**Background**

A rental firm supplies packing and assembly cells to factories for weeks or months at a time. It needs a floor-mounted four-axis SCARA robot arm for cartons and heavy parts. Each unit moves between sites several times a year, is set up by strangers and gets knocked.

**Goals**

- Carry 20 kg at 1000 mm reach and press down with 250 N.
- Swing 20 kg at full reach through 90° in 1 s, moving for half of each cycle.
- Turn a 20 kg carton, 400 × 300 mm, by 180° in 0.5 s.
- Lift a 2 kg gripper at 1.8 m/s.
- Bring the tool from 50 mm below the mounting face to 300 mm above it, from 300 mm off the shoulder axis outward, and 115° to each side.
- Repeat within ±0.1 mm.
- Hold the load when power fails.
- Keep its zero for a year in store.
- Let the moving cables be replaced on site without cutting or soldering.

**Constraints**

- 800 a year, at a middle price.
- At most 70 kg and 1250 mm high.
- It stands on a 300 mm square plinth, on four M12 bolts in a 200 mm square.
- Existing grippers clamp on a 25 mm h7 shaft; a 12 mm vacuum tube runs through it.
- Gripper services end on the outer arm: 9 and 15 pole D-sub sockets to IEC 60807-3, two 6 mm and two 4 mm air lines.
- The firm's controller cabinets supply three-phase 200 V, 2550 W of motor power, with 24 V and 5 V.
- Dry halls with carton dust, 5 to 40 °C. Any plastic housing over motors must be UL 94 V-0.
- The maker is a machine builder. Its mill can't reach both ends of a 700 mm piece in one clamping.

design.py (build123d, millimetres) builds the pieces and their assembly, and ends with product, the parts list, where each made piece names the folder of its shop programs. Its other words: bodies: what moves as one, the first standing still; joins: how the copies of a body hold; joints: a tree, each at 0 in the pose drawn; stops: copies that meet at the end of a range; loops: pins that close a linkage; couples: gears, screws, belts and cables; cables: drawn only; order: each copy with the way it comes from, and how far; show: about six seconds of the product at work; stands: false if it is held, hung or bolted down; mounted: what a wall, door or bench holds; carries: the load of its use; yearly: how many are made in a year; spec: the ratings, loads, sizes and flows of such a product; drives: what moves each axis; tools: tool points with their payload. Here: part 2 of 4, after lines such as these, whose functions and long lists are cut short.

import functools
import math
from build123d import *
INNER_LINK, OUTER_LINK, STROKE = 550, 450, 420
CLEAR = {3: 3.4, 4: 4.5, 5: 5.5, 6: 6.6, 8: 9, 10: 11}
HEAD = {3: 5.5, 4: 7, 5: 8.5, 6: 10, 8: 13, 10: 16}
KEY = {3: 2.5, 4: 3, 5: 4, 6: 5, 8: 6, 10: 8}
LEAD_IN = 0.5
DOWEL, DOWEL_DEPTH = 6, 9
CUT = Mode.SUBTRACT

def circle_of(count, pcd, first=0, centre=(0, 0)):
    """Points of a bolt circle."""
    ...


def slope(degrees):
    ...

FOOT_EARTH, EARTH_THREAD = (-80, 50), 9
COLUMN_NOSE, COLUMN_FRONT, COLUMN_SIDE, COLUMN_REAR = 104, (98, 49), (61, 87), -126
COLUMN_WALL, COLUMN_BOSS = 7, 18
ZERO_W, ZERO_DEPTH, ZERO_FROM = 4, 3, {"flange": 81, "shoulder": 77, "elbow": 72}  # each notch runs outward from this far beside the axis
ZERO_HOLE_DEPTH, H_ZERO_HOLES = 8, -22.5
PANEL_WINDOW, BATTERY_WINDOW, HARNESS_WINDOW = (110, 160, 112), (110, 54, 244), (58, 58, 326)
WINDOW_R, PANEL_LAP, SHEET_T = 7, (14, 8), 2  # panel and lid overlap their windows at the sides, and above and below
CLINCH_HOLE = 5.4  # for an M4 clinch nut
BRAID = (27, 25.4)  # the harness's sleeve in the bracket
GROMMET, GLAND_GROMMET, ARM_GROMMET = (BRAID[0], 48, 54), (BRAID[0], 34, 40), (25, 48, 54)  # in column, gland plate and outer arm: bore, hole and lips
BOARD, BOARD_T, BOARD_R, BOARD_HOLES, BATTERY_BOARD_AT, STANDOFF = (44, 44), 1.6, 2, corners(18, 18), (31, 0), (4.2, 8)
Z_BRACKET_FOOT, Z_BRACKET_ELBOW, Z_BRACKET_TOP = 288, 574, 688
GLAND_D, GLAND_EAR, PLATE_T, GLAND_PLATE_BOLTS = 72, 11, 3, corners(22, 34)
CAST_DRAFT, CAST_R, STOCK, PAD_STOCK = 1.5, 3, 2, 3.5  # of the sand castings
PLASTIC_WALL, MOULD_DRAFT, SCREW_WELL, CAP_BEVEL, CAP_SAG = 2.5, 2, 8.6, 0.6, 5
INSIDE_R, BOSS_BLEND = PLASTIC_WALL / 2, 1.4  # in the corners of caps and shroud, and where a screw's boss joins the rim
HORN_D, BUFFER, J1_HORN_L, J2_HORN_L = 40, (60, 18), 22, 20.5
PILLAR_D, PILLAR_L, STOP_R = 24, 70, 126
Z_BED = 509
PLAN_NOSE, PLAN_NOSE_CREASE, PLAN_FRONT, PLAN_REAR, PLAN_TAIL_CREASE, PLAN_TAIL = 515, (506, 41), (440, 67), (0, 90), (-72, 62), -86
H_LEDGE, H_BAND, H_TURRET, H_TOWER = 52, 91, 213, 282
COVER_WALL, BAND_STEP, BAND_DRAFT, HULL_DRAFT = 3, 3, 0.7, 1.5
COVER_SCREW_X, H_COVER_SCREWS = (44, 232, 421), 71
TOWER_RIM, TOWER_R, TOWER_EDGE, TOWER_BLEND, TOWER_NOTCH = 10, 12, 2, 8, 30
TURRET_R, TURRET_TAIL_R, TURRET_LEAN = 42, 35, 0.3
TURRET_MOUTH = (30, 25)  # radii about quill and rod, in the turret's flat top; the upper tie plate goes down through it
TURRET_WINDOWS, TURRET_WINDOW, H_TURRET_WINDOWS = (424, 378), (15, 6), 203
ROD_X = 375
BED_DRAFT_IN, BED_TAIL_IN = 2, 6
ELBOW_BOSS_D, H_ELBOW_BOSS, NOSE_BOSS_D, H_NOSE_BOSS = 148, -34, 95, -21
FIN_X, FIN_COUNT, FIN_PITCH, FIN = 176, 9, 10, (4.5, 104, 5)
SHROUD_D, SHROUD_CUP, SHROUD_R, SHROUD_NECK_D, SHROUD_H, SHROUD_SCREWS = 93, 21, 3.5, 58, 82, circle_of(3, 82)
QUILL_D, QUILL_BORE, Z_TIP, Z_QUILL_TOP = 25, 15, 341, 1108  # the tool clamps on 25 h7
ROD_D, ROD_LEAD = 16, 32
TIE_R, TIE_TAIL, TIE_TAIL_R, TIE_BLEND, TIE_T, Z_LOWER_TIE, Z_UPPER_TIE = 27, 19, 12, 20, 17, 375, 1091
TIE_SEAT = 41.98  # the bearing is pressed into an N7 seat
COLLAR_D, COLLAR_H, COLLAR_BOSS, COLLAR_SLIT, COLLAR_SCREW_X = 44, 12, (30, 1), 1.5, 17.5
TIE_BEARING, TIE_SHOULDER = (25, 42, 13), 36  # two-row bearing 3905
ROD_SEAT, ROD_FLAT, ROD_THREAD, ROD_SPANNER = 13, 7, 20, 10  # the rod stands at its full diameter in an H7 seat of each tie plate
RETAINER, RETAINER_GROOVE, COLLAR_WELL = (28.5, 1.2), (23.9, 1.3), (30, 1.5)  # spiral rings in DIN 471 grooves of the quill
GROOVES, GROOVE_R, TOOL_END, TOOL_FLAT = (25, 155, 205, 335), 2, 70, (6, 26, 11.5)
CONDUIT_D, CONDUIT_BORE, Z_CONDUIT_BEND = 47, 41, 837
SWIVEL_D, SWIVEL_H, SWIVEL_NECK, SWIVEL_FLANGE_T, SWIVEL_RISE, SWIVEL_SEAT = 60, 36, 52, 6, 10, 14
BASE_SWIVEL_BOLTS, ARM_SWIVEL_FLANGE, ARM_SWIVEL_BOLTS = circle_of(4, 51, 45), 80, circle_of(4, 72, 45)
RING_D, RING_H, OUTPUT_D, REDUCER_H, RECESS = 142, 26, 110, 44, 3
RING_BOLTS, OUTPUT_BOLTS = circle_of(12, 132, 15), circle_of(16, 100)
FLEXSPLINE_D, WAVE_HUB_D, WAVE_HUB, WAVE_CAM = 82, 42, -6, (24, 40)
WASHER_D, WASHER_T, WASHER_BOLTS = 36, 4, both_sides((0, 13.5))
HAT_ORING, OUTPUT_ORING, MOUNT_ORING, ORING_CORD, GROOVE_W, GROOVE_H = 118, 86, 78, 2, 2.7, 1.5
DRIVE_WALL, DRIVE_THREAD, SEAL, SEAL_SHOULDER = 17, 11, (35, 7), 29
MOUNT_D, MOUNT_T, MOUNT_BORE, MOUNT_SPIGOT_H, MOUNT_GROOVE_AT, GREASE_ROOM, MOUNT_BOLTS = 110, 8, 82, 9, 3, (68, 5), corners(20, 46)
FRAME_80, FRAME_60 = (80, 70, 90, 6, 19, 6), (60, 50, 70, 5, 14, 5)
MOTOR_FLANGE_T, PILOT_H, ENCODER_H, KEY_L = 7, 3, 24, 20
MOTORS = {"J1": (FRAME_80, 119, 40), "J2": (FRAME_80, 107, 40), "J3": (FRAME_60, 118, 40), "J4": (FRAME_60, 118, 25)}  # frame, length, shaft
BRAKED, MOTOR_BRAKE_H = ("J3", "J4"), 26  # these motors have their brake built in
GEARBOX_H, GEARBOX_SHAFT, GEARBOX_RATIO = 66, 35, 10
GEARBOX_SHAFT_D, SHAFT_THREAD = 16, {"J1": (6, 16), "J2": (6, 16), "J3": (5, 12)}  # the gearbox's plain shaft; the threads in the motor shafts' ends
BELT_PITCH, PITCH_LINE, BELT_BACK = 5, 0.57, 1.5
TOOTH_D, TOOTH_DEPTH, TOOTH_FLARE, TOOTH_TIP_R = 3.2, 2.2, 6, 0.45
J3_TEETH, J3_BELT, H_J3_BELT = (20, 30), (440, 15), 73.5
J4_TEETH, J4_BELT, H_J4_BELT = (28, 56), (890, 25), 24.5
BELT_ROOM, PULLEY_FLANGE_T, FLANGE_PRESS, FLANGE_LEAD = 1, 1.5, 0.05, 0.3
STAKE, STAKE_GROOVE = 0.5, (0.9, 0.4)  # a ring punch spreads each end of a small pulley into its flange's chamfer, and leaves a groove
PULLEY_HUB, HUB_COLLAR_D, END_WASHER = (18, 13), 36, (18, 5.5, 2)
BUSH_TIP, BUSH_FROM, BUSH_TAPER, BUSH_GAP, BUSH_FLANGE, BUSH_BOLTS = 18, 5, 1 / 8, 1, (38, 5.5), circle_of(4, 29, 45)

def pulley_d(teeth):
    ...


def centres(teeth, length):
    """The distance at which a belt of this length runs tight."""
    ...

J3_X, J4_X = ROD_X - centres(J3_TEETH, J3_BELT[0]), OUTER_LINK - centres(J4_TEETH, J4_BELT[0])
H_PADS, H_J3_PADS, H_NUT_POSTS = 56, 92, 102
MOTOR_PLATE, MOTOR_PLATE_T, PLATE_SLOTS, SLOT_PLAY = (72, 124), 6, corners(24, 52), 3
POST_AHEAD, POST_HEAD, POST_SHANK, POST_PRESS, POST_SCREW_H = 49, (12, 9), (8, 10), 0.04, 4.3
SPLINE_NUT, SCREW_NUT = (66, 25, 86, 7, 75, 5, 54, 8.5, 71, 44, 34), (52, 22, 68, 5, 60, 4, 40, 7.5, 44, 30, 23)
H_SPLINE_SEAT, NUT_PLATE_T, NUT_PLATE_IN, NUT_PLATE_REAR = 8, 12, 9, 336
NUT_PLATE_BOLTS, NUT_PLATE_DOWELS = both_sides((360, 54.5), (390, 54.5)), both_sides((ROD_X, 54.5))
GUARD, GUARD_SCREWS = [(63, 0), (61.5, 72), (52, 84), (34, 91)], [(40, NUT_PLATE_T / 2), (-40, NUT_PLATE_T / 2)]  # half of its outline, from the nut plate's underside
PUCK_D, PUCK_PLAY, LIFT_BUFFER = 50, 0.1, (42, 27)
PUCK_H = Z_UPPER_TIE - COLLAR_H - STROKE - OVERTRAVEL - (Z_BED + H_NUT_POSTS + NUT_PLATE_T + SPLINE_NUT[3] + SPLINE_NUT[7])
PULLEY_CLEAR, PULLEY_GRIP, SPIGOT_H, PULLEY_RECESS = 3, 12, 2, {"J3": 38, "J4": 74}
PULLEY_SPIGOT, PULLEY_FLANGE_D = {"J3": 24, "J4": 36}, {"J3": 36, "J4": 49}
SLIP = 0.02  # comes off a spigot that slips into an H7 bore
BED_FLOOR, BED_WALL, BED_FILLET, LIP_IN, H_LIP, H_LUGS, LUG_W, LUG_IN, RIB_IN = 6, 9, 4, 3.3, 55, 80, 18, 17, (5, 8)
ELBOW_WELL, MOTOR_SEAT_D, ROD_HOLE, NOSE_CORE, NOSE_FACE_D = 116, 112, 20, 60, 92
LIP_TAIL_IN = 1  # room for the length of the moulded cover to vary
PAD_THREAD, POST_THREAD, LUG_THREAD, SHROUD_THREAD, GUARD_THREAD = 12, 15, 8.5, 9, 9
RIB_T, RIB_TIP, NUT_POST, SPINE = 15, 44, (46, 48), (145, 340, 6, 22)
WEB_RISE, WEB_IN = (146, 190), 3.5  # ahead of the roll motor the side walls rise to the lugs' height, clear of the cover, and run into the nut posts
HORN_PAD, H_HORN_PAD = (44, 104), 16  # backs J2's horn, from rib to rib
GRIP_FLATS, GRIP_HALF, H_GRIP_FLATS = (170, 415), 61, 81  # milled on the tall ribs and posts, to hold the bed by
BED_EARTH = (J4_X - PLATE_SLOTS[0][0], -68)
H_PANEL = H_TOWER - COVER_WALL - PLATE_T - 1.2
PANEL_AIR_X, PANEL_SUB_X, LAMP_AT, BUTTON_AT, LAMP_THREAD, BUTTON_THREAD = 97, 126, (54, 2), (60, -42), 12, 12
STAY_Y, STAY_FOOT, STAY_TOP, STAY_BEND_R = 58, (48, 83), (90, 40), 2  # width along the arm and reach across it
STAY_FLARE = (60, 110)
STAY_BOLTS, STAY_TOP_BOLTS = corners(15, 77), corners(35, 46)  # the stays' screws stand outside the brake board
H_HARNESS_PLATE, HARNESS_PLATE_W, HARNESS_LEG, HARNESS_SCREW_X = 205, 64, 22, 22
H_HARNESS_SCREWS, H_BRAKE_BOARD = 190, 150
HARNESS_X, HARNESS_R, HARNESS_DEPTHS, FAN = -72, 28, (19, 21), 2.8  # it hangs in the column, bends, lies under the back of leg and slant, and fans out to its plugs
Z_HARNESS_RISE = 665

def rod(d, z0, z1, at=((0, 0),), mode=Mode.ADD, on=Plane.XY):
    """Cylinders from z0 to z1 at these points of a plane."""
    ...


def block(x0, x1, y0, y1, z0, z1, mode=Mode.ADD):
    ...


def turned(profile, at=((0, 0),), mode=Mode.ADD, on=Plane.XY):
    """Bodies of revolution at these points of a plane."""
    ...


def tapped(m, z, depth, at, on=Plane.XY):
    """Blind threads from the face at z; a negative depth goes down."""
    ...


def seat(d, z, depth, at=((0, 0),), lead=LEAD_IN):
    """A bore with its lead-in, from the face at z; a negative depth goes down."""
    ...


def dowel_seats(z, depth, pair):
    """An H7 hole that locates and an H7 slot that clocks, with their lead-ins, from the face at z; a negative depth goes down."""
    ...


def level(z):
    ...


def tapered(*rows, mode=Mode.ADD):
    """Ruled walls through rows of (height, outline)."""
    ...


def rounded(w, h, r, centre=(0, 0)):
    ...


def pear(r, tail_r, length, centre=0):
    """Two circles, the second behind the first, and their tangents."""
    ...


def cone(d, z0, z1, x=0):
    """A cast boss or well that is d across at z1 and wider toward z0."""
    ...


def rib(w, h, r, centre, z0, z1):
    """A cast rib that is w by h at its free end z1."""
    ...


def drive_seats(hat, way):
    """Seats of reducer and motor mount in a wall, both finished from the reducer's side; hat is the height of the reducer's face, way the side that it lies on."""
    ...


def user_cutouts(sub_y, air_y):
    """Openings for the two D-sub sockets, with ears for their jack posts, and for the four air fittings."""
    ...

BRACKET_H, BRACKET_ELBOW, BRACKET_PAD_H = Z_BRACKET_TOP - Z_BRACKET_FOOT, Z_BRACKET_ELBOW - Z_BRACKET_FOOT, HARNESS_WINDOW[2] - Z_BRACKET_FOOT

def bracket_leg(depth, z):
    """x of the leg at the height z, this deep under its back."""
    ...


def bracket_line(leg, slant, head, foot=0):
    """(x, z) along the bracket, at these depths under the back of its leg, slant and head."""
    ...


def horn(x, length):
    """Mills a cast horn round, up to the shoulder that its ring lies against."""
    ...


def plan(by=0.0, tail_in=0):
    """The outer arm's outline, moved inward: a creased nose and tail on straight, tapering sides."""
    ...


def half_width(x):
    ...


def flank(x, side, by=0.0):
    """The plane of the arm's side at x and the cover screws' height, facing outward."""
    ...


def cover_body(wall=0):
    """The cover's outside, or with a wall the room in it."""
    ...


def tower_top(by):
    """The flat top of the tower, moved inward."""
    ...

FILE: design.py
def cover_openings():
    """The opening in the tower through which the user panel shows, the notch in its rear rim, and the turret's mouth."""
    with BuildPart() as p:
        extrude(level(H_TOWER) * tower_top(TOWER_RIM), COVER_WALL + 1, (0, 0, -1))
        add(rib(4 * TOWER_RIM, TOWER_NOTCH, 1, (PLAN_TAIL + TOWER_RIM, 0), H_TOWER, H_TOWER - COVER_WALL - 1))
        extrude(level(H_TURRET) * pear(*TURRET_MOUTH, OUTER_LINK - ROD_X, OUTER_LINK), COVER_WALL + 1, (0, 0, -1))
    return p.part


COVER_SCREWS = [(x, side) for x in COVER_SCREW_X for side in (1, -1)]


def turret_windows(side, reach=TURRET_R / 2):
    """The windows in one side of the turret, as bars that run outward."""
    with BuildPart() as p:
        for x in TURRET_WINDOWS:
            extrude(Plane((x, side * (TURRET_TAIL_R - 8), H_TURRET_WINDOWS), x_dir=(1, 0, 0), z_dir=(0, side, 0)) * rounded(*TURRET_WINDOW, 2), reach)
    return p.part


def make_cover():
    with BuildPart() as p:
        add(cover_body())
        add(cover_body(COVER_WALL), mode=CUT)
        add(cover_openings(), mode=CUT)
        for side in (1, -1):
            add(turret_windows(side), mode=CUT)
        with Locations(*[flank(x, side) for x, side in COVER_SCREWS]):
            Cylinder(CLEAR[4] / 2, 4 * COVER_WALL, mode=CUT)
    return p.part


def plate_bolts(x):
    return [(x + u, v) for u, v in PLATE_SLOTS]


def nut_bolts(nut, x=0):
    return circle_of(6, nut[4], 30, (x, 0))


# Ribs from the side walls, by x, width, inner tip and machined height
BED_RIBS = [(x, RIB_T - 1, STAY_Y + 2 * SHEET_T, H_PADS) for x, _ in STAY_BOLTS[::2]] + [(x, RIB_T, RIB_TIP, h) for at, h in ((J4_X, H_PADS), (J3_X, H_J3_PADS)) for x, _ in plate_bolts(at)[::2]] + [(ROD_X, *NUT_POST, H_NUT_POSTS)]
BED_BOSSES = [(0, ELBOW_BOSS_D, H_ELBOW_BOSS), (OUTER_LINK, NOSE_BOSS_D, H_NOSE_BOSS)]
TENSION_POSTS = [(J4_X + POST_AHEAD, H_PADS), (J3_X + POST_AHEAD, H_J3_PADS)]


@functools.cache
def bed_casting():
    """The bed as it is cast, with its stock."""
    root, far = BED_FLOOR / 2, PLAN_REAR[1] + 10
    with BuildPart() as room:
        tapered((BED_FLOOR, plan(BED_WALL + BED_DRAFT_IN, BED_TAIL_IN)), (H_LIP + 1, plan(BED_WALL)))
        fillet(room.faces().sort_by(Axis.Z)[0].edges(), BED_FILLET)
    with BuildPart() as ribs:
        add([rib(w, far - tip, 5, (x, side * (far + tip) / 2), root, h + STOCK) for x, w, tip, h in BED_RIBS for side in (1, -1)])
        tapered((root, plan(RIB_IN[0], BED_TAIL_IN)), (H_NUT_POSTS + 2 * STOCK, plan(RIB_IN[1])), mode=Mode.INTERSECT)
    with BuildPart() as lugs:
        add([rib(LUG_W, 2 * LUG_IN, 3, (x, side * half_width(x)), root, H_LUGS) for x, side in COVER_SCREWS])
        tapered((root, plan(BED_WALL - 2)), (H_LEDGE - 4, plan(1)), (H_LEDGE, plan(0.5)), (H_LUGS + 1, plan(1.3)), mode=Mode.INTERSECT)
    with BuildPart() as webs:
        lean = (H_LUGS - H_LIP) * slope(CAST_DRAFT)
        tapered((H_LIP, plan(WEB_IN)), (H_LUGS, plan(WEB_IN + lean)))
        with BuildSketch(Plane.XZ):
            Polygon((WEB_RISE[0], H_LIP), (ROD_X, H_LIP), (ROD_X, H_LUGS), (WEB_RISE[1], H_LUGS), align=None)
        extrude(amount=far, both=True, mode=Mode.INTERSECT)
        add(room.part, mode=CUT)
        tapered((H_LIP + 1, plan(BED_WALL)), (H_LUGS, plan(BED_WALL - lean)), mode=CUT)
    bosses = [*[cone(d, root, h - STOCK, x) for x, d, h in BED_BOSSES], cone(NOSE_BOSS_D - 6, root, H_SPLINE_SEAT + STOCK, OUTER_LINK)]
    bosses += [cone(HORN_D + 2 * STOCK, root, -J2_HORN_L, STOP_R)]
    posts = [cone(RIB_T + 2, root, h + STOCK, x) for x, h in TENSION_POSTS]
    spine = rib(SPINE[1] - SPINE[0], SPINE[2], 2.5, ((SPINE[0] + SPINE[1]) / 2, 0), root, SPINE[3])
    fins = [rib(*FIN[:2], 2, (FIN_X + k * FIN_PITCH, 0), root, -FIN[2]) for k in range(FIN_COUNT)]
    with BuildPart() as p:
        tapered((0, plan(BED_DRAFT_IN, BED_TAIL_IN)), (H_LEDGE, plan()), (H_LIP, plan(0.1)))
        fillet(p.faces().sort_by(Axis.Z)[0].edges(), 2)
        add(room.part, mode=CUT)
        add([*ribs.solids(), *lugs.solids(), *webs.solids(), *bosses, *posts, spine, *fins])
        add([cone(ELBOW_WELL, BED_FLOOR + 1, H_ELBOW_BOSS + RECESS + DRIVE_WALL + STOCK), cone(NOSE_CORE, H_SPLINE_SEAT + STOCK, H_NOSE_BOSS - STOCK, OUTER_LINK)], mode=CUT)
        for h, r in ((0, 2), (BED_FLOOR, CAST_R)):
            floor = p.faces().filter_by(Plane.XY).filter_by_position(Axis.Z, h - 0.1, h + 0.1).sort_by(SortBy.AREA)[-1]
            fillet([edge for wire in floor.inner_wires() for edge in wire.edges()], r)
        toes = ((root, CAST_R + 3), (BED_FLOOR + CAST_R, 0.2), (H_HORN_PAD, 0))
        tapered(*[(h, rounded(HORN_PAD[0] + 2 * by, HORN_PAD[1] + 2 * by, 8 + by, (STOP_R, 0))) for h, by in toes])
    return p.part


ZERO_HOLES = [Plane((0, side * ELBOW_BOSS_D / 2, H_ZERO_HOLES), z_dir=(0, side, 0)) for side in (1, -1)]


def bed_lip():
    return plan(LIP_IN, LIP_TAIL_IN)


def make_bed():
    hat, nose = H_ELBOW_BOSS + RECESS, [(OUTER_LINK, 0)]
    with BuildPart() as faced:
        extrude(level(H_LEDGE) * plan(-5), H_LUGS, (0, 0, 1))
        extrude(level(H_LEDGE) * bed_lip(), H_LUGS, (0, 0, 1), mode=CUT)
        rod(ELBOW_BOSS_D + 4, H_ELBOW_BOSS, H_ELBOW_BOSS - 2 * STOCK)
        rod(MOTOR_SEAT_D, hat + DRIVE_WALL, hat + DRIVE_WALL + 2 * STOCK)
        rod(NOSE_BOSS_D + 4, H_NOSE_BOSS, H_NOSE_BOSS - 2 * STOCK, nose)
        rod(NOSE_FACE_D, H_SPLINE_SEAT, H_SPLINE_SEAT + 2 * STOCK, nose)
        for x, h in TENSION_POSTS:
            rod(RIB_T + 4, h, h + 2 * STOCK, [(x, 0)])
    with BuildPart() as pads:
        for x, w, tip, h in BED_RIBS:
            for side in (1, -1):
                block(x - w / 2 - 1, x + w / 2 + 1, side * (tip - 1), side * PLAN_REAR[1], h, h + 2 * STOCK)
    with BuildPart() as p:
        add(bed_casting())
        add([*faced.solids(), *pads.solids()], mode=CUT)
        for side in (1, -1):
            block(*GRIP_FLATS, side * GRIP_HALF, side * PLAN_REAR[1], H_GRIP_FLATS, H_NUT_POSTS + STOCK, CUT)
        for x, d, h in BED_BOSSES:
            turned([(d - 2 * LEAD_IN, h), (d + 2 * LEAD_IN, h), (d + 2 * LEAD_IN, h + 2 * LEAD_IN)], [(x, 0)], CUT)
        drive_seats(hat, -1)
        seat(SPLINE_NUT[0], H_SPLINE_SEAT, H_NOSE_BOSS - H_SPLINE_SEAT, nose)
        tapped(5, H_SPLINE_SEAT, -DRIVE_THREAD, nut_bolts(SPLINE_NUT, OUTER_LINK))
        tapped(4, H_NOSE_BOSS, SHROUD_THREAD, [(OUTER_LINK + x, y) for x, y in SHROUD_SCREWS])
        rod(ROD_HOLE, 0, BED_FLOOR, [(ROD_X, 0)], CUT)
        horn(STOP_R, J2_HORN_L)
        for plane in ZERO_HOLES:
            turned([(0, 1), (ZERO_W, 1), (ZERO_W, -ZERO_HOLE_DEPTH), (0, -ZERO_HOLE_DEPTH - ZERO_W / 2 / slope(59))], mode=CUT, on=plane)
        tapped(4, H_PADS, -EARTH_THREAD, [BED_EARTH])
        tapped(5, H_PADS, -PAD_THREAD, STAY_BOLTS + plate_bolts(J4_X))
        tapped(5, H_J3_PADS, -PAD_THREAD, plate_bolts(J3_X))
        tapped(6, H_NUT_POSTS, -POST_THREAD, NUT_PLATE_BOLTS)
        seat(DOWEL, H_NUT_POSTS, -DOWEL_DEPTH, NUT_PLATE_DOWELS)
        for x, h in TENSION_POSTS:
            seat(POST_SHANK[0], h, -POST_SHANK[1] - 1, [(x, 0)])
        for x, side in COVER_SCREWS:
            tapped(4, 0, -LUG_THREAD, [(0, 0)], flank(x, side, LIP_IN))
    return p.part


def make_shroud():
    """The cup and neck round the spline nut's tail and its buffer; it hangs from z = 0."""
    shells = []
    for wall in (0, PLASTIC_WALL):
        with BuildPart() as shell:
            cup, neck, lean = SHROUD_D - 2 * wall, SHROUD_NECK_D - 2 * wall, 2 * slope(1)
            turned([(0, 0), (cup, 0), (cup - SHROUD_CUP * lean, wall - SHROUD_CUP), (neck, wall - SHROUD_CUP), (neck - (SHROUD_H - SHROUD_CUP) * lean, -SHROUD_H), (0, -SHROUD_H)])
            step = shell.faces().filter_by(Plane.XY).sort_by(Axis.Z)[1]
            fillet(step.inner_wires().edges(), INSIDE_R + wall)
            if not wall:
                fillet(step.outer_wire().edges(), SHROUD_R)
            for x, y in SHROUD_SCREWS:
                rows = [(z, rounded(3 * SCREW_WELL + grow, SCREW_WELL + grow, (SCREW_WELL + grow) / 2 - 0.1).moved(Rot(0, 0, math.degrees(math.atan2(y, x))) * Pos(math.hypot(x, y) + SCREW_WELL, 0))) for z, grow in ((wall - PLASTIC_WALL, 2 * wall), (-SHROUD_CUP - 1, 2 * wall + SHROUD_CUP * lean))]
                tapered(*rows, mode=CUT)
            if wall:
                floor = shell.faces().filter_by(Plane.XY).sort_by(Axis.Z)[1].outer_wire()
                upright = shell.edges().filter_by(lambda e: math.hypot(e.center().X, e.center().Y) > cup / 2 - 1 and e.bounding_box().size.Z > 1 and abs(e.center().Y) > 1)
                fillet(floor.edges() + upright, INSIDE_R)
        shells.append(shell.part)
    with BuildPart() as p:
        add(shells[0])
        add(shells[1], mode=CUT)
        rod(CLEAR[4], 0, -PLASTIC_WALL, SHROUD_SCREWS, CUT)
    return p.part


def tie_outline():
    """A round head on the quill, and a parallel tail."""
    length = OUTER_LINK - ROD_X + TIE_TAIL
    with BuildSketch() as s:
        Circle(TIE_R)
        with Locations((-length / 2, 0)):
            RectangleRounded(length, 2 * TIE_TAIL, TIE_TAIL_R)
        fillet([v for v in s.vertices() if -TIE_R < v.X < 0], TIE_BLEND)
    return s.sketch.face()


def make_tie_plate():
    """Holds the ball screw beside the quill; z = 0 is the face toward the arm."""
    tail = [(ROD_X - OUTER_LINK, 0)]
    with BuildPart() as p:
        extrude(tie_outline(), TIE_T, (0, 0, 1))
        chamfer(p.edges().filter_by(Plane.XY), 1)
        seat(TIE_SEAT, 0, TIE_BEARING[2])
        rod(TIE_SHOULDER, 0, TIE_T, mode=CUT)
        seat(ROD_D, 0, ROD_SEAT, tail)
        rod(CLEAR[8], 0, TIE_T, tail, CUT)
        rod(4, 0, TIE_TAIL + 1, mode=CUT, on=TIE_SET_SCREW)
    return p.part


TIE_SET_SCREW = Plane((ROD_X - OUTER_LINK, 0, ROD_SEAT / 2), z_dir=(-1, 0, 0))
COLLAR_SCREW = Plane((-COLLAR_SCREW_X, 0, (COLLAR_H + COLLAR_BOSS[1]) / 2), x_dir=(1, 0, 0), z_dir=(0, 1, 0))
COLLAR_GRIP, COLLAR_STEP = 5, 4.5  # the seat of the screw's head: from the slit, and from the screw toward the bore


def make_collar():
    """A slit stop collar; its boss at z = 0 bears on the tie bearing's inner ring, and its other face has a well for a retaining ring."""
    boss, step = COLLAR_BOSS
    with BuildPart() as p:
        turned([(QUILL_D + 1, 0), (boss, 0), (boss, step), (COLLAR_D - 1, step), (COLLAR_D, step + LEAD_IN), (COLLAR_D, COLLAR_H - LEAD_IN), (COLLAR_D - 1, COLLAR_H), (QUILL_D, COLLAR_H), (QUILL_D, LEAD_IN)])
        rod(COLLAR_WELL[0], COLLAR_H - COLLAR_WELL[1], COLLAR_H, mode=CUT)
        block(-COLLAR_D, 0, -COLLAR_SLIT / 2, COLLAR_SLIT / 2, 0, COLLAR_H, CUT)
        block(-COLLAR_D, COLLAR_STEP - COLLAR_SCREW_X, COLLAR_GRIP, COLLAR_D, 0, COLLAR_H, CUT)
        rod(5, -COLLAR_D / 2, 0, mode=CUT, on=COLLAR_SCREW)
        rod(CLEAR[5], 0, COLLAR_GRIP, mode=CUT, on=COLLAR_SCREW)
    return p.part


def make_motor_plate():
    """Carries a 60 mm flange; its slots let it slide to tension the belt."""
    _, pilot, pcd, m, _, _ = FRAME_60
    with BuildPart() as p:
        extrude(motor_plate_blank(), MOTOR_PLATE_T)
        seat(pilot, MOTOR_PLATE_T, -MOTOR_PLATE_T)
        rod(m, 0, MOTOR_PLATE_T, circle_of(4, pcd, 45), CUT)
    return p.part


def motor_plate_blank():
    with BuildSketch() as s:
        RectangleRounded(*MOTOR_PLATE, 4)
        Circle(FRAME_60[1] / 2 - 1, mode=CUT)
        with Locations(*PLATE_SLOTS):
            SlotCenterToCenter(2 * SLOT_PLAY, CLEAR[5], mode=CUT)
    return s.sketch.face()


POST_SCREW, POST_CORNER = Plane((0, 0, POST_SCREW_H), x_dir=(0, 1, 0), z_dir=(1, 0, 0)), 0.5


def make_tension_post():
    """Its screw pushes the motor plate back; the lock nut seats on the square head."""
    (head, h), (shank, depth) = POST_HEAD, POST_SHANK
    shank += POST_PRESS
    with BuildPart() as p:
        extrude(rounded(head, head, POST_CORNER), h)
        turned([(0, -depth), (shank - 1, -depth), (shank, LEAD_IN - depth), (shank, 0), (0, 0)])
        rod(4, -head, head, mode=CUT, on=POST_SCREW)
    return p.part


BELTS = {"J3": (J3_TEETH, J3_BELT, SCREW_NUT, ROD_D), "J4": (J4_TEETH, J4_BELT, SPLINE_NUT, QUILL_D)}


def pulley_width(axis):
    return BELTS[axis][1][1] + 2 * BELT_ROOM


def toothed(teeth):
    """The section of HTD 5M pulley bar: round-bottomed grooves whose flanks flare out to rounded tips."""
    r = pulley_d(teeth) / 2
    with BuildSketch() as groove:
        with BuildLine():
            bottom = CenterArc((0, 0), TOOTH_D / 2, 90 + TOOTH_FLARE, 180 - 2 * TOOTH_FLARE)
            flanks = [PolarLine(bottom @ end, TOOTH_DEPTH, side * TOOTH_FLARE) for end, side in ((0, 1), (1, -1))]
            Line(flanks[0] @ 1, flanks[1] @ 1)
        make_face()
    with BuildSketch() as s:
        Circle(r)
        with PolarLocations(r - TOOTH_DEPTH + TOOTH_D / 2, teeth):
            add(groove.sketch, mode=CUT)
        fillet([v for v in s.vertices() if math.hypot(v.X, v.Y) > r - 0.01], TOOTH_TIP_R)
    return s.sketch.face()


def keyway_reach(shaft, key):
    return (shaft + key) / 2 - 0.2


def keyway(shaft, key, z0, z1):
    """A DIN 6885 keyway in a hub, toward +x."""
    block(0, keyway_reach(shaft, key), -key / 2, key / 2, z0, z1, CUT)


def small_pulley_h(axis):
    return pulley_width(axis) + 2 * PULLEY_FLANGE_T


def small_pulley(axis, staked):
    """The teeth, with a seat for a flange at each end: as staked over the flange, or as turned."""
    fit, top = PULLEY_SPIGOT[axis] + FLANGE_PRESS, small_pulley_h(axis)
    lead, (groove, depth) = fit - 2 * FLANGE_LEAD, STAKE_GROOVE
    end = [(lead - 2 * groove, 0), (lead - groove, depth), (lead, 0), (fit + 2 * STAKE, 0), (fit, STAKE)] if staked else [(lead, 0), (fit, FLANGE_LEAD)]
    extrude(level(PULLEY_FLANGE_T) * toothed(BELTS[axis][0][0]), pulley_width(axis), (0, 0, 1))
    turned([(0, 0), *end, *[(d, top - z) for d, z in reversed(end)], (0, top)])


def make_j3_motor_pulley(staked=True):
    """The keyway runs on through the thin hub, and slits it."""
    (shaft, key), (hub, length), root = FRAME_60[4:], PULLEY_HUB, small_pulley_h("J3")
    hub, top = hub - SLIP, root + length
    with BuildPart() as p:
        small_pulley("J3", staked)
        turned([(0, root), (hub, root), (hub, top - FLANGE_LEAD), (hub - 2 * FLANGE_LEAD, top), (0, top)])
        seat(shaft, 0, top)
        keyway(shaft, key, 0, top)
    return p.part


def bush_d(z):
    return BUSH_TIP + (z - BUSH_FROM) * BUSH_TAPER


def make_j4_gearbox_pulley(staked=True):
    top = small_pulley_h("J4")
    with BuildPart() as p:
        small_pulley("J4", staked)
        turned([(0, 0), (bush_d(0), 0), (bush_d(top), top), (0, top)], mode=CUT)
        rod(CLEAR[4], 0, top, BUSH_BOLTS, CUT)
    return p.part


BUSH_NECK = small_pulley_h("J4") + BUSH_GAP
BUSH_TOP = BUSH_NECK + BUSH_FLANGE[1]


def make_j4_taper_bush():
    """z = 0 is the pulley's lower end; the flange lies against the shoulder of the gearbox's shaft."""
    with BuildPart() as p:
        turned([(0, BUSH_FROM), (BUSH_TIP, BUSH_FROM), (bush_d(BUSH_NECK), BUSH_NECK), (BUSH_FLANGE[0], BUSH_NECK), (BUSH_FLANGE[0], BUSH_TOP), (0, BUSH_TOP)])
        seat(GEARBOX_SHAFT_D, BUSH_TOP, BUSH_FROM - BUSH_TOP)
        rod(4, BUSH_NECK, BUSH_TOP, BUSH_BOLTS, CUT)
        block(-BUSH_FLANGE[0], 0, -COLLAR_SLIT / 2, COLLAR_SLIT / 2, BUSH_FROM, BUSH_TOP, CUT)
    return p.part


def pulley_flange(axis):
    """z = 0 is the face toward the belt."""
    with BuildPart() as p:
        rod(PULLEY_FLANGE_D[axis], 0, PULLEY_FLANGE_T)
        seat(PULLEY_SPIGOT[axis], PULLEY_FLANGE_T, -PULLEY_FLANGE_T, lead=STAKE)
    return p.part


def make_j3_pulley_flange():
    return pulley_flange("J3")


def make_j4_pulley_flange():
    return pulley_flange("J4")


def pulley_bolts(nut, count=6):
    return circle_of(count, nut[9])


def nut_pulley(axis):
    """It stands on the nut's face at z = 0, centred by its spigot."""
    (_, teeth), _, nut, shaft = BELTS[axis]
    spigot, width = nut[10] - SLIP, pulley_width(axis)
    with BuildPart() as p:
        extrude(toothed(teeth), width, (0, 0, 1))
        turned([(0, 0), (spigot, 0), (spigot, LEAD_IN - SPIGOT_H), (spigot - 1, -SPIGOT_H), (0, -SPIGOT_H)])
        rod(shaft + PULLEY_CLEAR, -SPIGOT_H, width, mode=CUT)
        rod(PULLEY_RECESS[axis], PULLEY_GRIP, width, mode=CUT)
        rod(CLEAR[nut[5]], 0, PULLEY_GRIP, pulley_bolts(nut), CUT)
    return p.part


def make_j3_nut_pulley():
    return nut_pulley("J3")


def make_j4_nut_pulley():
    return nut_pulley("J4")


def from_quill(points):
    return [(x - OUTER_LINK, y) for x, y in points]


def nut_plate_outline():
    """It fills the cover's nose."""
    with BuildSketch() as s:
        add(plan(NUT_PLATE_IN).moved(Pos(-OUTER_LINK, 0)))
        split(bisect_by=Plane.YZ.offset(NUT_PLATE_REAR - OUTER_LINK))
        fillet(s.vertices().group_by(Axis.X)[0], 3)
    return s.sketch.face()


NUT_PLATE_BACK = Plane((NUT_PLATE_REAR - OUTER_LINK, 0, 0), x_dir=(0, -1, 0), z_dir=(-1, 0, 0))


def make_nut_plate():
    """Carries the ball screw's nut below and the upper spline nut above; its origin is on the quill's axis."""
    with BuildPart() as p:
        extrude(nut_plate_outline(), NUT_PLATE_T, (0, 0, 1))
        seat(SPLINE_NUT[0], NUT_PLATE_T, -NUT_PLATE_T)
        seat(SCREW_NUT[0], 0, NUT_PLATE_T, from_quill([(ROD_X, 0)]))
        rod(5, 0, NUT_PLATE_T, nut_bolts(SPLINE_NUT), CUT)
        rod(4, 0, NUT_PLATE_T, from_quill(nut_bolts(SCREW_NUT, ROD_X)), CUT)
        rod(CLEAR[6], 0, NUT_PLATE_T, from_quill(NUT_PLATE_BOLTS), CUT)
        dowel_seats(0, DOWEL_DEPTH, from_quill(NUT_PLATE_DOWELS))
        tapped(4, 0, -GUARD_THREAD, GUARD_SCREWS, NUT_PLATE_BACK)
    return p.part


def make_belt_guard():
    """With the nut plate it shuts the open turret off from belts and motors."""
    with BuildPart() as p:
        with BuildSketch() as s:
            Polygon(*GUARD, *[(-x, y) for x, y in reversed(GUARD)], align=None)
            fillet(s.vertices(), 3)
            with Locations(*GUARD_SCREWS):
                Circle(CLEAR[4] / 2, mode=CUT)
        extrude(amount=SHEET_T)
    return p.part


def make_stop_puck():
    """A buffer of hard, oil-proof rubber; the upper collar lands on it just past the end of the stroke."""
    spigot = SPLINE_NUT[10] - PUCK_PLAY
    with BuildPart() as p:
        turned([(0, -SPIGOT_H), (spigot - 1, -SPIGOT_H), (spigot, LEAD_IN - SPIGOT_H), (spigot, 0), (PUCK_D, 0), (PUCK_D, PUCK_H - 1), (PUCK_D - 2, PUCK_H), (0, PUCK_H)])
        rod(QUILL_D + PULLEY_CLEAR, -SPIGOT_H, PUCK_H, mode=CUT)
    return p.part


def folded(line, width):
    """Sheet along a line of (y, z) through its middle, bent at the corners."""
    with BuildPart() as p:
        with BuildSketch(Plane.YZ):
            with BuildLine():
                FilletPolyline(*line, radius=STAY_BEND_R + SHEET_T / 2)
            trace(line_width=SHEET_T)
        extrude(amount=width / 2, both=True)
    return p.part


STAY_H = H_PANEL - H_PADS
STAY_STANDOFFS = [(u, H_BRAKE_BOARD - H_PADS + v) for u, v in BOARD_HOLES]
STAY_SCREW_HOLES = [(side * HARNESS_SCREW_X, H_HARNESS_SCREWS - H_PADS) for side in (1, -1)]


def make_panel_stay():
    """A Z of sheet steel; its origin is on the elbow axis, level with its foot."""
    middle, (foot_w, foot_y), (top_w, top_y) = STAY_Y + SHEET_T / 2, STAY_FOOT, STAY_TOP
    with BuildPart() as p:
        add(folded([(foot_y, SHEET_T / 2), (middle, SHEET_T / 2), (middle, STAY_H - SHEET_T / 2), (top_y, STAY_H - SHEET_T / 2)], top_w))
        with BuildSketch(Plane.XZ):
            side = [(foot_w / 2, 0), (foot_w / 2, STAY_FLARE[0]), (top_w / 2, STAY_FLARE[1]), (top_w / 2, STAY_H)]
            Polygon(*side, *[(-x, z) for x, z in reversed(side)], align=None)
            with Locations(*STAY_STANDOFFS):
                Circle(STANDOFF[0] / 2, mode=CUT)
            with Locations(*STAY_SCREW_HOLES):
                Circle(CLEAR[4] / 2, mode=CUT)
        extrude(amount=-foot_y, mode=Mode.INTERSECT)
        rod(CLEAR[5], 0, SHEET_T, STAY_BOLTS[::2], CUT)
        rod(CLINCH_HOLE, STAY_H - SHEET_T, STAY_H, STAY_TOP_BOLTS[::2], CUT)
    return p.part


def make_harness_plate():
    """A U of sheet steel between the stays; z = 0 is its upper face."""
    half = STAY_Y - SHEET_T / 2
    with BuildPart() as p:
        add(folded([(-half, -HARNESS_LEG), (-half, -SHEET_T / 2), (half, -SHEET_T / 2), (half, -HARNESS_LEG)], HARNESS_PLATE_W))
        rod(ARM_GROMMET[1], -SHEET_T, 0, mode=CUT)
        rod(CLINCH_HOLE, -STAY_Y, STAY_Y, [(side * HARNESS_SCREW_X, H_HARNESS_SCREWS - H_HARNESS_PLATE) for side in (1, -1)], CUT, Plane.XZ)
    return p.part


ACROSS = Rot(0, 0, -90)  # the rows of user sockets lie across the arm

def user_panel_blank():
    with BuildSketch() as s:
        add(tower_top(COVER_WALL + TOWER_EDGE + 0.5))
        add(user_cutouts(PANEL_SUB_X, PANEL_AIR_X).moved(ACROSS), mode=CUT)
        for d, points in ((SWIVEL_D + 1, [(0, 0)]), (CLEAR[4], ARM_SWIVEL_BOLTS + STAY_TOP_BOLTS), (LAMP_THREAD + 0.3, [LAMP_AT]), (BUTTON_THREAD + 0.3, [BUTTON_AT])):
            with Locations(*points):
                Circle(d / 2, mode=CUT)
    return s.sketch.face()


def make_user_panel():
    with BuildPart() as p:
        extrude(user_panel_blank(), PLATE_T, (0, 0, 1))
    return p.part


# ======== Bought parts, to their catalogue sizes
RUN = 0.1  # on a diameter that runs inside a bought unit
BUTTON_HEAD = {3: (5.7, 1.65, 2), 4: (7.6, 2.2, 2.5), 8: (14, 4.4, 5)}
HEX_HEAD_H = {4: 2.8}
NUT = {3: (5.5, 2.4), 4: (7, 3.2), 10: (16, 5), 12: (18, 6)}


def hexagon(flats, z0, z1, mode=Mode.ADD):
    with BuildSketch(level(z0)) as s:
        RegularPolygon(flats / 2, 6, major_radius=False)
    extrude(s.sketch, z1 - z0, mode=mode)


@functools.cache
def make_screw(standard, m, length):
    tip = min(0.12 * m, 0.6)
    shank = [(0, -length), (m - 2 * tip, -length), (m, tip - length), (m, 0)]
    with BuildPart() as p:
        if standard == "ISO4762":
            turned([*shank, (HEAD[m], 0), (HEAD[m], 0.9 * m), (HEAD[m] - 0.2 * m, m), (0, m)])
            hexagon(KEY[m], 0.45 * m, m, CUT)
        elif standard == "ISO7380":
            d, h, key = BUTTON_HEAD[m]
            turned([*shank, (d, 0), (d, 0.15 * h), (0.9 * d, 0.4 * h), (0.7 * d, 0.75 * h), (0.45 * d, h), (0, h)])
            hexagon(key, 0.4 * h, h, CUT)
        elif standard == "ISO4017":
            turned([*shank, (0, 0)])
            hexagon(NUT[m][0], 0, HEX_HEAD_H[m])
        else:
            turned([*shank, (0, 0)])
            hexagon(m / 2, -m / 2, 0, CUT)
    return p.part


@functools.cache
def make_hex_nut(m):
    flats, h = NUT[m]
    with BuildPart() as p:
        hexagon(flats, 0, h)
        turned([(m, 0), (flats, 0), (flats * 1.2, 0.07 * flats), (flats * 1.2, h - 0.07 * flats), (flats, h), (m, h)], mode=Mode.INTERSECT)
    return p.part


def lathed(*profile):
    with BuildPart() as p:
        turned(profile)
    return p.part


def sleeve(outer, bore, z0, z1):
    return lathed((bore, z0), (outer, z0), (outer, z1), (bore, z1))


def make_clinch_nut():
    return lathed((4, -0.9), (CLINCH_HOLE, -0.9), (CLINCH_HOLE, 0), (7.9, 0), (7.9, 2), (4, 2))


DOWEL_L, STUD_L = 16, 8


def make_earth_stud():
    return lathed((0, 0), (4, 0), (4, STUD_L - 0.5), (3, STUD_L), (0, STUD_L))


def make_dowel():
    return lathed((0, 0), (DOWEL - 1.2, 0), (DOWEL, 0.6), (DOWEL, DOWEL_L - 0.6), (DOWEL - 1.2, DOWEL_L), (0, DOWEL_L))


def make_oring(bore):
    with BuildPart() as p:
        Torus((bore + ORING_CORD) / 2, ORING_CORD / 2)
    return p.part


def make_lip_seal():
    shaft, (d, h) = FRAME_80[4], SEAL
    return lathed((shaft + 3, 0), (d, 0), (d, h), (d - 4, h), (d - 4, 2), (shaft + 6, 2), (shaft + 4, h - 1), (shaft + 2, h - 1), (shaft, h - 2.5))


def key_shape(shaft, key, z):
    """A DIN 6885 A key where it lies in its shaft, from z on."""
    with BuildPart() as p:
        with BuildSketch(Plane.YZ.offset(shaft / 2 - key / 2 - 0.5)):
            with Locations((0, z + KEY_L / 2)):
                SlotOverall(KEY_L, key, rotation=90)
        extrude(amount=key)
    return p.part


def make_key(frame):
    return key_shape(*frame[4:], 0)


# Servo motors: the flange's face is z = 0 and the shaft points to +z; the plugs stand out to +x
KEY_FROM = {"J1": 19, "J2": 19, "J3": 7}
PLUG, PLUG_Y, END_WALL, REAR_JOURNAL = (14, 16, 14), 12, 9, 12


def case_length(axis):
    return MOTORS[axis][1] - ENCODER_H - MOTOR_BRAKE_H * (axis in BRAKED)


def motor_outline(frame):
    """A square with its corners scooped out for the flange screws."""
    side, _, pcd, m, _, _ = frame
    with BuildSketch() as s:
        Rectangle(side, side)
        with Locations(*circle_of(4, pcd + side * math.sqrt(2) - (HEAD[m] + 2) * math.sqrt(2), 45)):
            RectangleRounded(side, side, HEAD[m] / 2 + 1, mode=CUT)
    return s.sketch.face()


def plug(frame, y, z):
    block(frame[0] / 2 - 1, frame[0] / 2 + PLUG[0], y - PLUG[1] / 2, y + PLUG[1] / 2, z - PLUG[2] / 2, z + PLUG[2] / 2)


def power_plug_z(axis):
    return PLUG[2] - case_length(axis)


def encoder_plug_z(axis):
    return PLUG[2] + 1 - MOTORS[axis][1]


def stator_sizes(axis):
    """Outside, bore, and where the room for it begins and ends."""
    side = MOTORS[axis][0][0]
    return round(side * 0.84), round(side * 0.48), -END_WALL, END_WALL - case_length(axis)


def make_motor_housing(axis):
    frame, (d, _, front, rear) = MOTORS[axis][0], stator_sizes(axis)
    side, pilot, pcd, m, shaft, _ = frame
    with BuildPart() as p:
        extrude(motor_outline(frame), -case_length(axis))
        extrude(rounded(side, side, side / 10), -MOTOR_FLANGE_T)
        turned([(0, 0), (pilot, 0), (pilot, PILOT_H - LEAD_IN), (pilot - 1, PILOT_H), (0, PILOT_H)])
        plug(frame, -PLUG_Y, power_plug_z(axis))
        rod(d, front, rear, mode=CUT)
        rod(shaft + RUN, front, PILOT_H, mode=CUT)
        rod(REAR_JOURNAL + RUN, rear, -case_length(axis), mode=CUT)
        rod(CLEAR[m], 0, -MOTOR_FLANGE_T, circle_of(4, pcd, 45), CUT)
    return p.part


def make_stator(axis):
    d, bore, front, rear = stator_sizes(axis)
    return lathed((bore + 6, front), (d - 6, front), (d - 6, front - 8), (d, front - 8), (d, rear + 8), (d - 6, rear + 8), (d - 6, rear), (bore + 6, rear), (bore, rear + 8), (bore, front - 8))


def make_rotor(axis):
    (frame, length, out), (_, bore, front, rear) = MOTORS[axis], stator_sizes(axis)
    shaft, key = frame[4:]
    collar, end = shaft + 6, ENCODER_H / 2 - length
    with BuildPart() as p:
        turned([(0, out), (shaft - 1, out), (shaft, out - LEAD_IN), (shaft, front - RUN), (collar, front - RUN), (collar, front - 8), (bore - 1, front - 8), (bore - 1, rear + 8), (collar, rear + 8), (collar, rear + RUN), (REAR_JOURNAL, rear + RUN), (REAR_JOURNAL, end), (0, end)])
        if axis in KEY_FROM:
            add(key_shape(shaft, key, KEY_FROM[axis]), mode=CUT)
            rod(SHAFT_THREAD[axis][0], out, out - SHAFT_THREAD[axis][1], mode=CUT)
    return p.part


def make_encoder(axis):
    frame, length, _ = MOTORS[axis]
    with BuildPart() as p:
        extrude(level(-length) * motor_outline(frame), ENCODER_H)
        chamfer(p.faces().sort_by(Axis.Z)[0].edges(), 1.5)
        plug(frame, PLUG_Y, encoder_plug_z(axis))
        rod(REAR_JOURNAL + 1, ENCODER_H - length, ENCODER_H / 2 - length - 1, mode=CUT)
    return p.part


def make_motor_brake(axis):
    with BuildPart() as p:
        extrude(level(-case_length(axis)) * motor_outline(FRAME_60), -MOTOR_BRAKE_H)
        rod(REAR_JOURNAL + 1, 0, -MOTORS[axis][1], mode=CUT)
    return p.part


# Strain wave unit
def oring_groove(bore, z, way):
    middle = bore + ORING_CORD
    turned([(middle - GROOVE_W, z), (middle + GROOVE_W, z), (middle + GROOVE_W, z + way * GROOVE_H), (middle - GROOVE_W, z + way * GROOVE_H)], mode=CUT)


def make_flexspline():
    """The hat, with the crossed roller bearing's outer ring on its brim; ring and output are ground to h7."""
    ring, bore, cup, race = RING_D - SLIP, OUTPUT_D + RUN, FLEXSPLINE_D, RING_H / 2 + 2
    with BuildPart() as p:
        turned([(cup - 2, 0), (ring - 1, 0), (ring, LEAD_IN), (ring, RING_H), (bore, RING_H), (bore, race + 5), (bore + 10, race), (bore, race - 5), (bore, 2), (cup, 2), (cup, WAVE_CAM[1] + 1), (cup - 2, WAVE_CAM[1] + 1)])
        oring_groove(HAT_ORING, 0, 1)
        rod(CLEAR[5], 0, RING_H, RING_BOLTS, CUT)
    return p.part


def make_circular_spline():
    """The output, with the crossed roller bearing's inner ring."""
    d, bore, race = OUTPUT_D - SLIP, FLEXSPLINE_D + RUN, RING_H / 2 + 2
    with BuildPart() as p:
        turned([(bore + 4, 4), (d, 4), (d, race - 5), (d + 10, race), (d, race + 5), (d, REDUCER_H - LEAD_IN), (d - 1, REDUCER_H), (bore, REDUCER_H), (bore, WAVE_CAM[0]), (bore + 4, WAVE_CAM[0])])
        oring_groove(OUTPUT_ORING, REDUCER_H, -1)
        rod(5, REDUCER_H, REDUCER_H - 13, OUTPUT_BOLTS, CUT)
    return p.part


SHAFT_END = MOTORS["J1"][2] - MOUNT_T - DRIVE_WALL


def make_wave_generator():
    (shaft, key), cam = FRAME_80[4:], FLEXSPLINE_D - 2 - RUN
    with BuildPart() as p:
        turned([(shaft + 1, WAVE_HUB), (WAVE_HUB_D, WAVE_HUB), (WAVE_HUB_D, WAVE_CAM[0]), (cam, WAVE_CAM[0]), (cam, WAVE_CAM[1]), (WASHER_D + 1, WAVE_CAM[1]), (WASHER_D + 1, SHAFT_END), (shaft, SHAFT_END), (shaft, WAVE_HUB + LEAD_IN)])
        keyway(shaft, key, WAVE_HUB, SHAFT_END)
        rod(4, SHAFT_END, SHAFT_END - 11, WASHER_BOLTS, CUT)
    return p.part


# Planetary gearbox: the output face is z = 0; its motor flange stands at 45 degrees, clear of the screws below
ADAPTER_T, CARRIER, SUN_HUB = 12, (44, -8, -34), 38
SUN_SCREW = Plane((12, 3.5, ADAPTER_T + 6 - GEARBOX_H), z_dir=(0, 1, 0))


def make_gearbox_housing():
    (side, pilot, pcd, m, _, _), shaft = FRAME_60, GEARBOX_SHAFT_D
    with BuildPart() as p:
        rod(side - 2, 0, -GEARBOX_H)
        extrude(rounded(side, side, side / 10), -MOTOR_FLANGE_T)
        extrude(level(-GEARBOX_H) * rounded(side, side, side / 10).moved(Rot(0, 0, 45)), ADAPTER_T)
        turned([(0, 0), (pilot, 0), (pilot, PILOT_H - LEAD_IN), (pilot - 1, PILOT_H), (0, PILOT_H)])
        rod(shaft + 3 + RUN, PILOT_H, CARRIER[1], mode=CUT)
        rod(CARRIER[0] + RUN, CARRIER[1], CARRIER[2], mode=CUT)
        rod(SUN_HUB + RUN, CARRIER[2], -GEARBOX_H, mode=CUT)
        rod(HEAD[5] + 1, 0, side, mode=CUT, on=SUN_SCREW)
        seat(pilot, -GEARBOX_H, PILOT_H + 0.5)
        rod(CLEAR[m], 0, -MOTOR_FLANGE_T, circle_of(4, pcd, 45), CUT)
        rod(m, -GEARBOX_H, ADAPTER_T - GEARBOX_H, circle_of(4, pcd), CUT)
    return p.part


def make_gearbox_carrier():
    shaft, (d, front, rear) = GEARBOX_SHAFT_D, CARRIER
    with BuildPart() as p:
        turned([(0, GEARBOX_SHAFT), (shaft - 1, GEARBOX_SHAFT), (shaft, GEARBOX_SHAFT - LEAD_IN), (shaft, PILOT_H + 0.5), (shaft + 3, PILOT_H + 0.5), (shaft + 3, front - RUN), (d, front - RUN), (d, rear + RUN), (8 + RUN, rear + RUN), (8 + RUN, rear + 16), (0, rear + 16)])
    return p.part


def make_gearbox_sun():
    """The sun pinion with the hub that clamps the motor's shaft."""
    shaft, rear, mouth = FRAME_60[4], CARRIER[2], PILOT_H + 2 - GEARBOX_H
    bottom = MOTORS["J4"][2] + 1 - GEARBOX_H
    with BuildPart() as p:
        turned([(0, rear + 15), (8, rear + 15), (8, rear - 1), (SUN_HUB, rear - 1), (SUN_HUB, mouth), (shaft, mouth), (shaft, bottom), (0, bottom)])
        block(0, SUN_HUB, -COLLAR_SLIT / 2, COLLAR_SLIT / 2, mouth, bottom, CUT)
        rod(HEAD[5] + 1, 0, SUN_HUB, mode=CUT, on=SUN_SCREW)
        rod(CLEAR[5], 0, -SUN_SCREW.origin.Y, mode=CUT, on=SUN_SCREW)
        rod(5, 0, -SUN_HUB, mode=CUT, on=SUN_SCREW)
    return p.part


HUB_SCREW = Plane(((PULLEY_HUB[0] + HUB_COLLAR_D) / 4, 3.5, PULLEY_HUB[1] / 2), z_dir=(0, 1, 0))


def make_hub_collar():
    with BuildPart() as p:
        rod(HUB_COLLAR_D, 0, PULLEY_HUB[1])
        rod(PULLEY_HUB[0], 0, PULLEY_HUB[1], mode=CUT)
        chamfer(p.edges().filter_by(GeomType.CIRCLE), LEAD_IN)
        block(0, HUB_COLLAR_D, -COLLAR_SLIT / 2, COLLAR_SLIT / 2, 0, PULLEY_HUB[1], CUT)
        rod(HEAD[5] + 1, 0, HUB_COLLAR_D, mode=CUT, on=HUB_SCREW)
        rod(CLEAR[5], 0, -HUB_SCREW.origin.Y, mode=CUT, on=HUB_SCREW)
        rod(5, 0, -HUB_COLLAR_D, mode=CUT, on=HUB_SCREW)
    return p.part


# Rotary nuts: z = 0 is the face that the flange bears on, and the pulley goes on the +z end
def nut_face(nut):
    return nut[3] + nut[7]


def make_nut_ring(nut):
    pilot, deep, flange, t, _, m, d = nut[:7]
    bore, race = d + RUN, -deep / 3
    with BuildPart() as p:
        turned([(bore, -deep), (pilot - 1, -deep), (pilot, LEAD_IN - deep), (pilot, 0), (flange, 0), (flange, t), (bore, t), (bore, race + 3), (bore + 6, race), (bore, race - 3)])
        rod(CLEAR[m], 0, t, nut_bolts(nut), CUT)
    return p.part


def make_nut(nut, shaft):
    _, deep, _, _, _, m, d, _, length, _, spigot = nut
    bore, race, face = shaft + RUN, -deep / 3, nut_face(nut)
    tail = (d + shaft) / 2 + 2
    with BuildPart() as p:
        turned([(bore, face - length), (tail, face - length), (tail, -deep), (d, -deep), (d, race - 3), (d + 6, race), (d, race + 3), (d, face), (spigot, face), (spigot, face - SPIGOT_H - 0.5), (bore, face - SPIGOT_H - 0.5)])
        rod(m, face, face - 11, pulley_bolts(nut), CUT)
        if nut == SPLINE_NUT:
            rod(2 * GROOVE_R - RUN, face - length + 6, face - 8, groove_points())
    return p.part


def groove_points():
    return [((QUILL_D / 2 + 0.5) * math.cos(math.radians(a)), (QUILL_D / 2 + 0.5) * math.sin(math.radians(a))) for a in GROOVES]


# The retaining rings, by the height of the face that bears and the side that they lie on: over the lower collar, and outside each tie bearing
RETAINERS = [(Z_LOWER_TIE + TIE_T + COLLAR_H - COLLAR_WELL[1], 1), (Z_LOWER_TIE + TIE_T - TIE_BEARING[2], -1), (Z_UPPER_TIE + TIE_BEARING[2], 1)]


def make_quill():
    """The hollow spline shaft; z = 0 is the tool end."""
    length, (root, width) = Z_QUILL_TOP - Z_TIP, RETAINER_GROOVE
    with BuildPart() as p:
        rod(QUILL_D, 0, length)
        chamfer(p.edges().filter_by(GeomType.CIRCLE), LEAD_IN)
        rod(QUILL_BORE, 0, length, mode=CUT)
        rod(2 * GROOVE_R, TOOL_END, length, groove_points(), CUT)
        block(TOOL_FLAT[2], QUILL_D, -QUILL_D, QUILL_D, *TOOL_FLAT[:2], CUT)
        for z, side in RETAINERS:
            near, far = z - Z_TIP, z - Z_TIP + side * width
            turned([(root, near), (QUILL_D + 1, near), (QUILL_D + 1, far), (root, far)], mode=CUT)
    return p.part


Z_ROD = Z_LOWER_TIE + TIE_T - ROD_SEAT
ROD_L = Z_UPPER_TIE + ROD_SEAT - Z_ROD


def make_ball_screw():
    """z = 0 is its lower end; each end has a flat and an M8 thread, and a 14 mm spanner holds it above the lower tie plate; without its ball track"""
    with BuildPart() as p:
        rod(ROD_D - SLIP, 0, ROD_L)
        chamfer(p.edges().filter_by(GeomType.CIRCLE), LEAD_IN)
        for z, way in ((0, 1), (ROD_L, -1)):
            rod(8, z, z + way * ROD_THREAD, mode=CUT)
            block(-ROD_FLAT, -ROD_D, -ROD_D, ROD_D, z, z + way * (ROD_SEAT - 1), CUT)
        for side in (1, -1):
            block(side * ROD_FLAT, side * ROD_D, -ROD_D, ROD_D, ROD_SEAT + 2, ROD_SEAT + 2 + ROD_SPANNER, CUT)
    return p.part


def make_bearing_inner():
    bore, d, w = TIE_BEARING
    race = bore + 5
    return lathed((bore, 0), (race, 0), (race, w / 2 - 2), (race + 4, w / 2), (race, w / 2 + 2), (race, w), (bore, w))


def make_bearing_outer():
    bore, d, w = TIE_BEARING
    race = bore + 5 + RUN
    return lathed((TIE_SHOULDER, 0), (d - 0.6, 0), (d, 0.3), (d, w - 0.3), (d - 0.6, w), (TIE_SHOULDER, w), (TIE_SHOULDER, w - 0.5), (race, w - 0.5), (race, w / 2 + 2), (race + 4, w / 2), (race, w / 2 - 2), (race, 0.5), (TIE_SHOULDER, 0.5))


def make_belt(axis):
    """The origin is at the nut's pulley; its back alone is drawn"""
    teeth, (length, width), _, _ = BELTS[axis]
    small, large = (pulley_d(n) / 2 for n in teeth)
    with BuildPart() as p:
        extrude(pear(large + BELT_BACK, small + BELT_BACK, centres(teeth, length)), width, (0, 0, 1))
        extrude(pear(large, small, centres(teeth, length)), width, (0, 0, 1), mode=CUT)
    return p.part


# Conduit and its swivels; a swivel's z = 0 is the underside of its flange
SWIVEL_TOP = SWIVEL_RISE + SWIVEL_H
SWIVEL_BEAD = SWIVEL_RISE + 6
CONDUIT_CATCH = [(CONDUIT_D, 8), (CONDUIT_D - 1.2, 8), (CONDUIT_D, 11)]  # the barb that catches in the conduit's last groove


def make_swivel_base(flange, m, bolts):
    neck, end = SWIVEL_NECK, SWIVEL_RISE + SWIVEL_SEAT - 2
    with BuildPart() as p:
        turned([(CONDUIT_BORE + 4, 0), (flange, 0), (flange, SWIVEL_FLANGE_T), (neck, SWIVEL_FLANGE_T), (neck, SWIVEL_BEAD - 2), (neck + 4, SWIVEL_BEAD), (neck, SWIVEL_BEAD + 2), (neck, end), (CONDUIT_BORE, end), (CONDUIT_BORE, 3)])
        rod(m, 0, SWIVEL_FLANGE_T, bolts, CUT)
    return p.part


def make_swivel_collar():
    bore, floor = SWIVEL_NECK + RUN, SWIVEL_RISE + SWIVEL_SEAT
    return lathed((bore, SWIVEL_RISE), (SWIVEL_D - 2, SWIVEL_RISE), (SWIVEL_D, SWIVEL_RISE + 1), (SWIVEL_D, SWIVEL_TOP - 6), (SWIVEL_D - 2, SWIVEL_TOP - 4), (CONDUIT_D + 3, SWIVEL_TOP), (CONDUIT_D, SWIVEL_TOP), *[(d, floor + z) for d, z in reversed(CONDUIT_CATCH)], (CONDUIT_D, floor), (CONDUIT_BORE, floor), (CONDUIT_BORE, floor - 2 + RUN), (bore, floor - 2 + RUN), (bore, SWIVEL_BEAD + 2), (bore + 4, SWIVEL_BEAD), (bore, SWIVEL_BEAD - 2))


Z_BASE_SWIVEL, Z_ARM_SWIVEL = Z_BRACKET_TOP + PLATE_T, Z_BED + H_PANEL - SWIVEL_FLANGE_T


def make_conduit():
    """It arches from the shoulder axis to the elbow axis; z = 0 is where its bend begins."""
    r, (start, end) = INNER_LINK / 2, (z + SWIVEL_RISE + SWIVEL_SEAT - Z_CONDUIT_BEND for z in (Z_BASE_SWIVEL, Z_ARM_SWIVEL))
    with BuildPart() as p:
        with BuildLine(Plane.XZ) as path:
            Line((0, start), (0, 0))
            ThreePointArc((0, 0), (r, r), (2 * r, 0))
            Line((2 * r, 0), (2 * r, end))
        with BuildSketch(level(start)):
            Circle(CONDUIT_D / 2)
            Circle(CONDUIT_BORE / 2, mode=CUT)
        sweep(path=path.wire())
        for x, z in ((0, start), (2 * r, end)):
            turned([(d, z + h) for d, h in [*CONDUIT_CATCH[1:], (CONDUIT_D + 2, CONDUIT_CATCH[2][1]), (CONDUIT_D + 2, CONDUIT_CATCH[0][1])]], [(x, 0)], CUT)
    return p.part


GROMMET_LIP, GROMMET_SLEEVE, CABLE_TIE = 2, (32, 10), (4.8, 1.3)


def make_grommet(sizes, wall):
    """z = 0 is the wall's face on the side of the sleeve, which fits the harness; it is slit to go round the leads, and a cable tie draws it shut."""
    (bore, hole, d), (neck, top), back = sizes, GROMMET_SLEEVE, -wall - GROMMET_LIP
    return lathed((bore, top), (neck, top), (neck, GROMMET_LIP), (d, GROMMET_LIP), (d, 0), (hole, 0), (hole, -wall), (d, -wall), (d, back), (bore + 1, back), (bore, -wall))


Z_WINDOW, HARNESS_KNEE = HARNESS_WINDOW[2], bracket_line(*HARNESS_DEPTHS, 0)[1]
BRACKET_RUN = [(bracket_leg(HARNESS_DEPTHS[0], BRACKET_PAD_H), 0, Z_WINDOW), (HARNESS_KNEE[0], 0, Z_BRACKET_FOOT + HARNESS_KNEE[1]), (0, 0, Z_HARNESS_RISE)]


def make_braid():
    """The sleeve on the harness; the column's grommet and the shoulder's grip its ends with the leads."""
    start = (COLUMN_REAR + COLUMN_WALL + GROMMET_SLEEVE[1], 0, Z_WINDOW)
    with BuildPart() as p:
        with BuildLine() as path:
            FilletPolyline(start, *BRACKET_RUN, (0, 0, Z_BASE_SWIVEL + GROMMET_LIP), radius=HARNESS_R)
        with BuildSketch(Plane(start, z_dir=(-1, 0, 0))):
            Circle(BRAID[0] / 2)
            Circle(BRAID[1] / 2, mode=CUT)
        sweep(path=path.wire())
    return p.part


def make_cable_tie():
    (d, top), (w, t) = GROMMET_SLEEVE, CABLE_TIE
    middle = (GROMMET_LIP + top) / 2
    with BuildPart() as p:
        rod(d + 2 * t, middle - w / 2, middle + w / 2)
        block(0, d / 2 + 6, -4, 4, middle - w / 2 - t, middle + w / 2 + t)
        rod(d, 0, top, mode=CUT)
    return p.part


# Panel parts: z = 0 is the panel's outer face
SOCKET_FLANGE, SOCKET_BODY, SOCKET_BACK, SUB_FLANGE_T, SUB_BACK, AIR_BACK, LAMP_BACK = (93, 43, 4), (73, 40, 28), 22, 1, 20, 15, 21
# The pins of each insert, in blocks: middle, width, columns, rows, diameter. J1 and J2 have a 40 A module each, J3 and J4 share one of 16 A
POWER_PINS, SIGNAL_PINS = [(-15, 14, 2, 2, 4), (0, 14, 2, 2, 4), (15, 14, 2, 4, 2.5)], [(0, 45, 7, 6, 1.6)]
SOCKET_LEVER, LEVER_PIVOT, LEVER_GRIP = (57, 3), (20, 13), (50, 22)  # width over a lever and its thickness; its pivot and its grip, along and above the flange
JACK_POST_L, LAMP_DOME = 8, (25, 22)
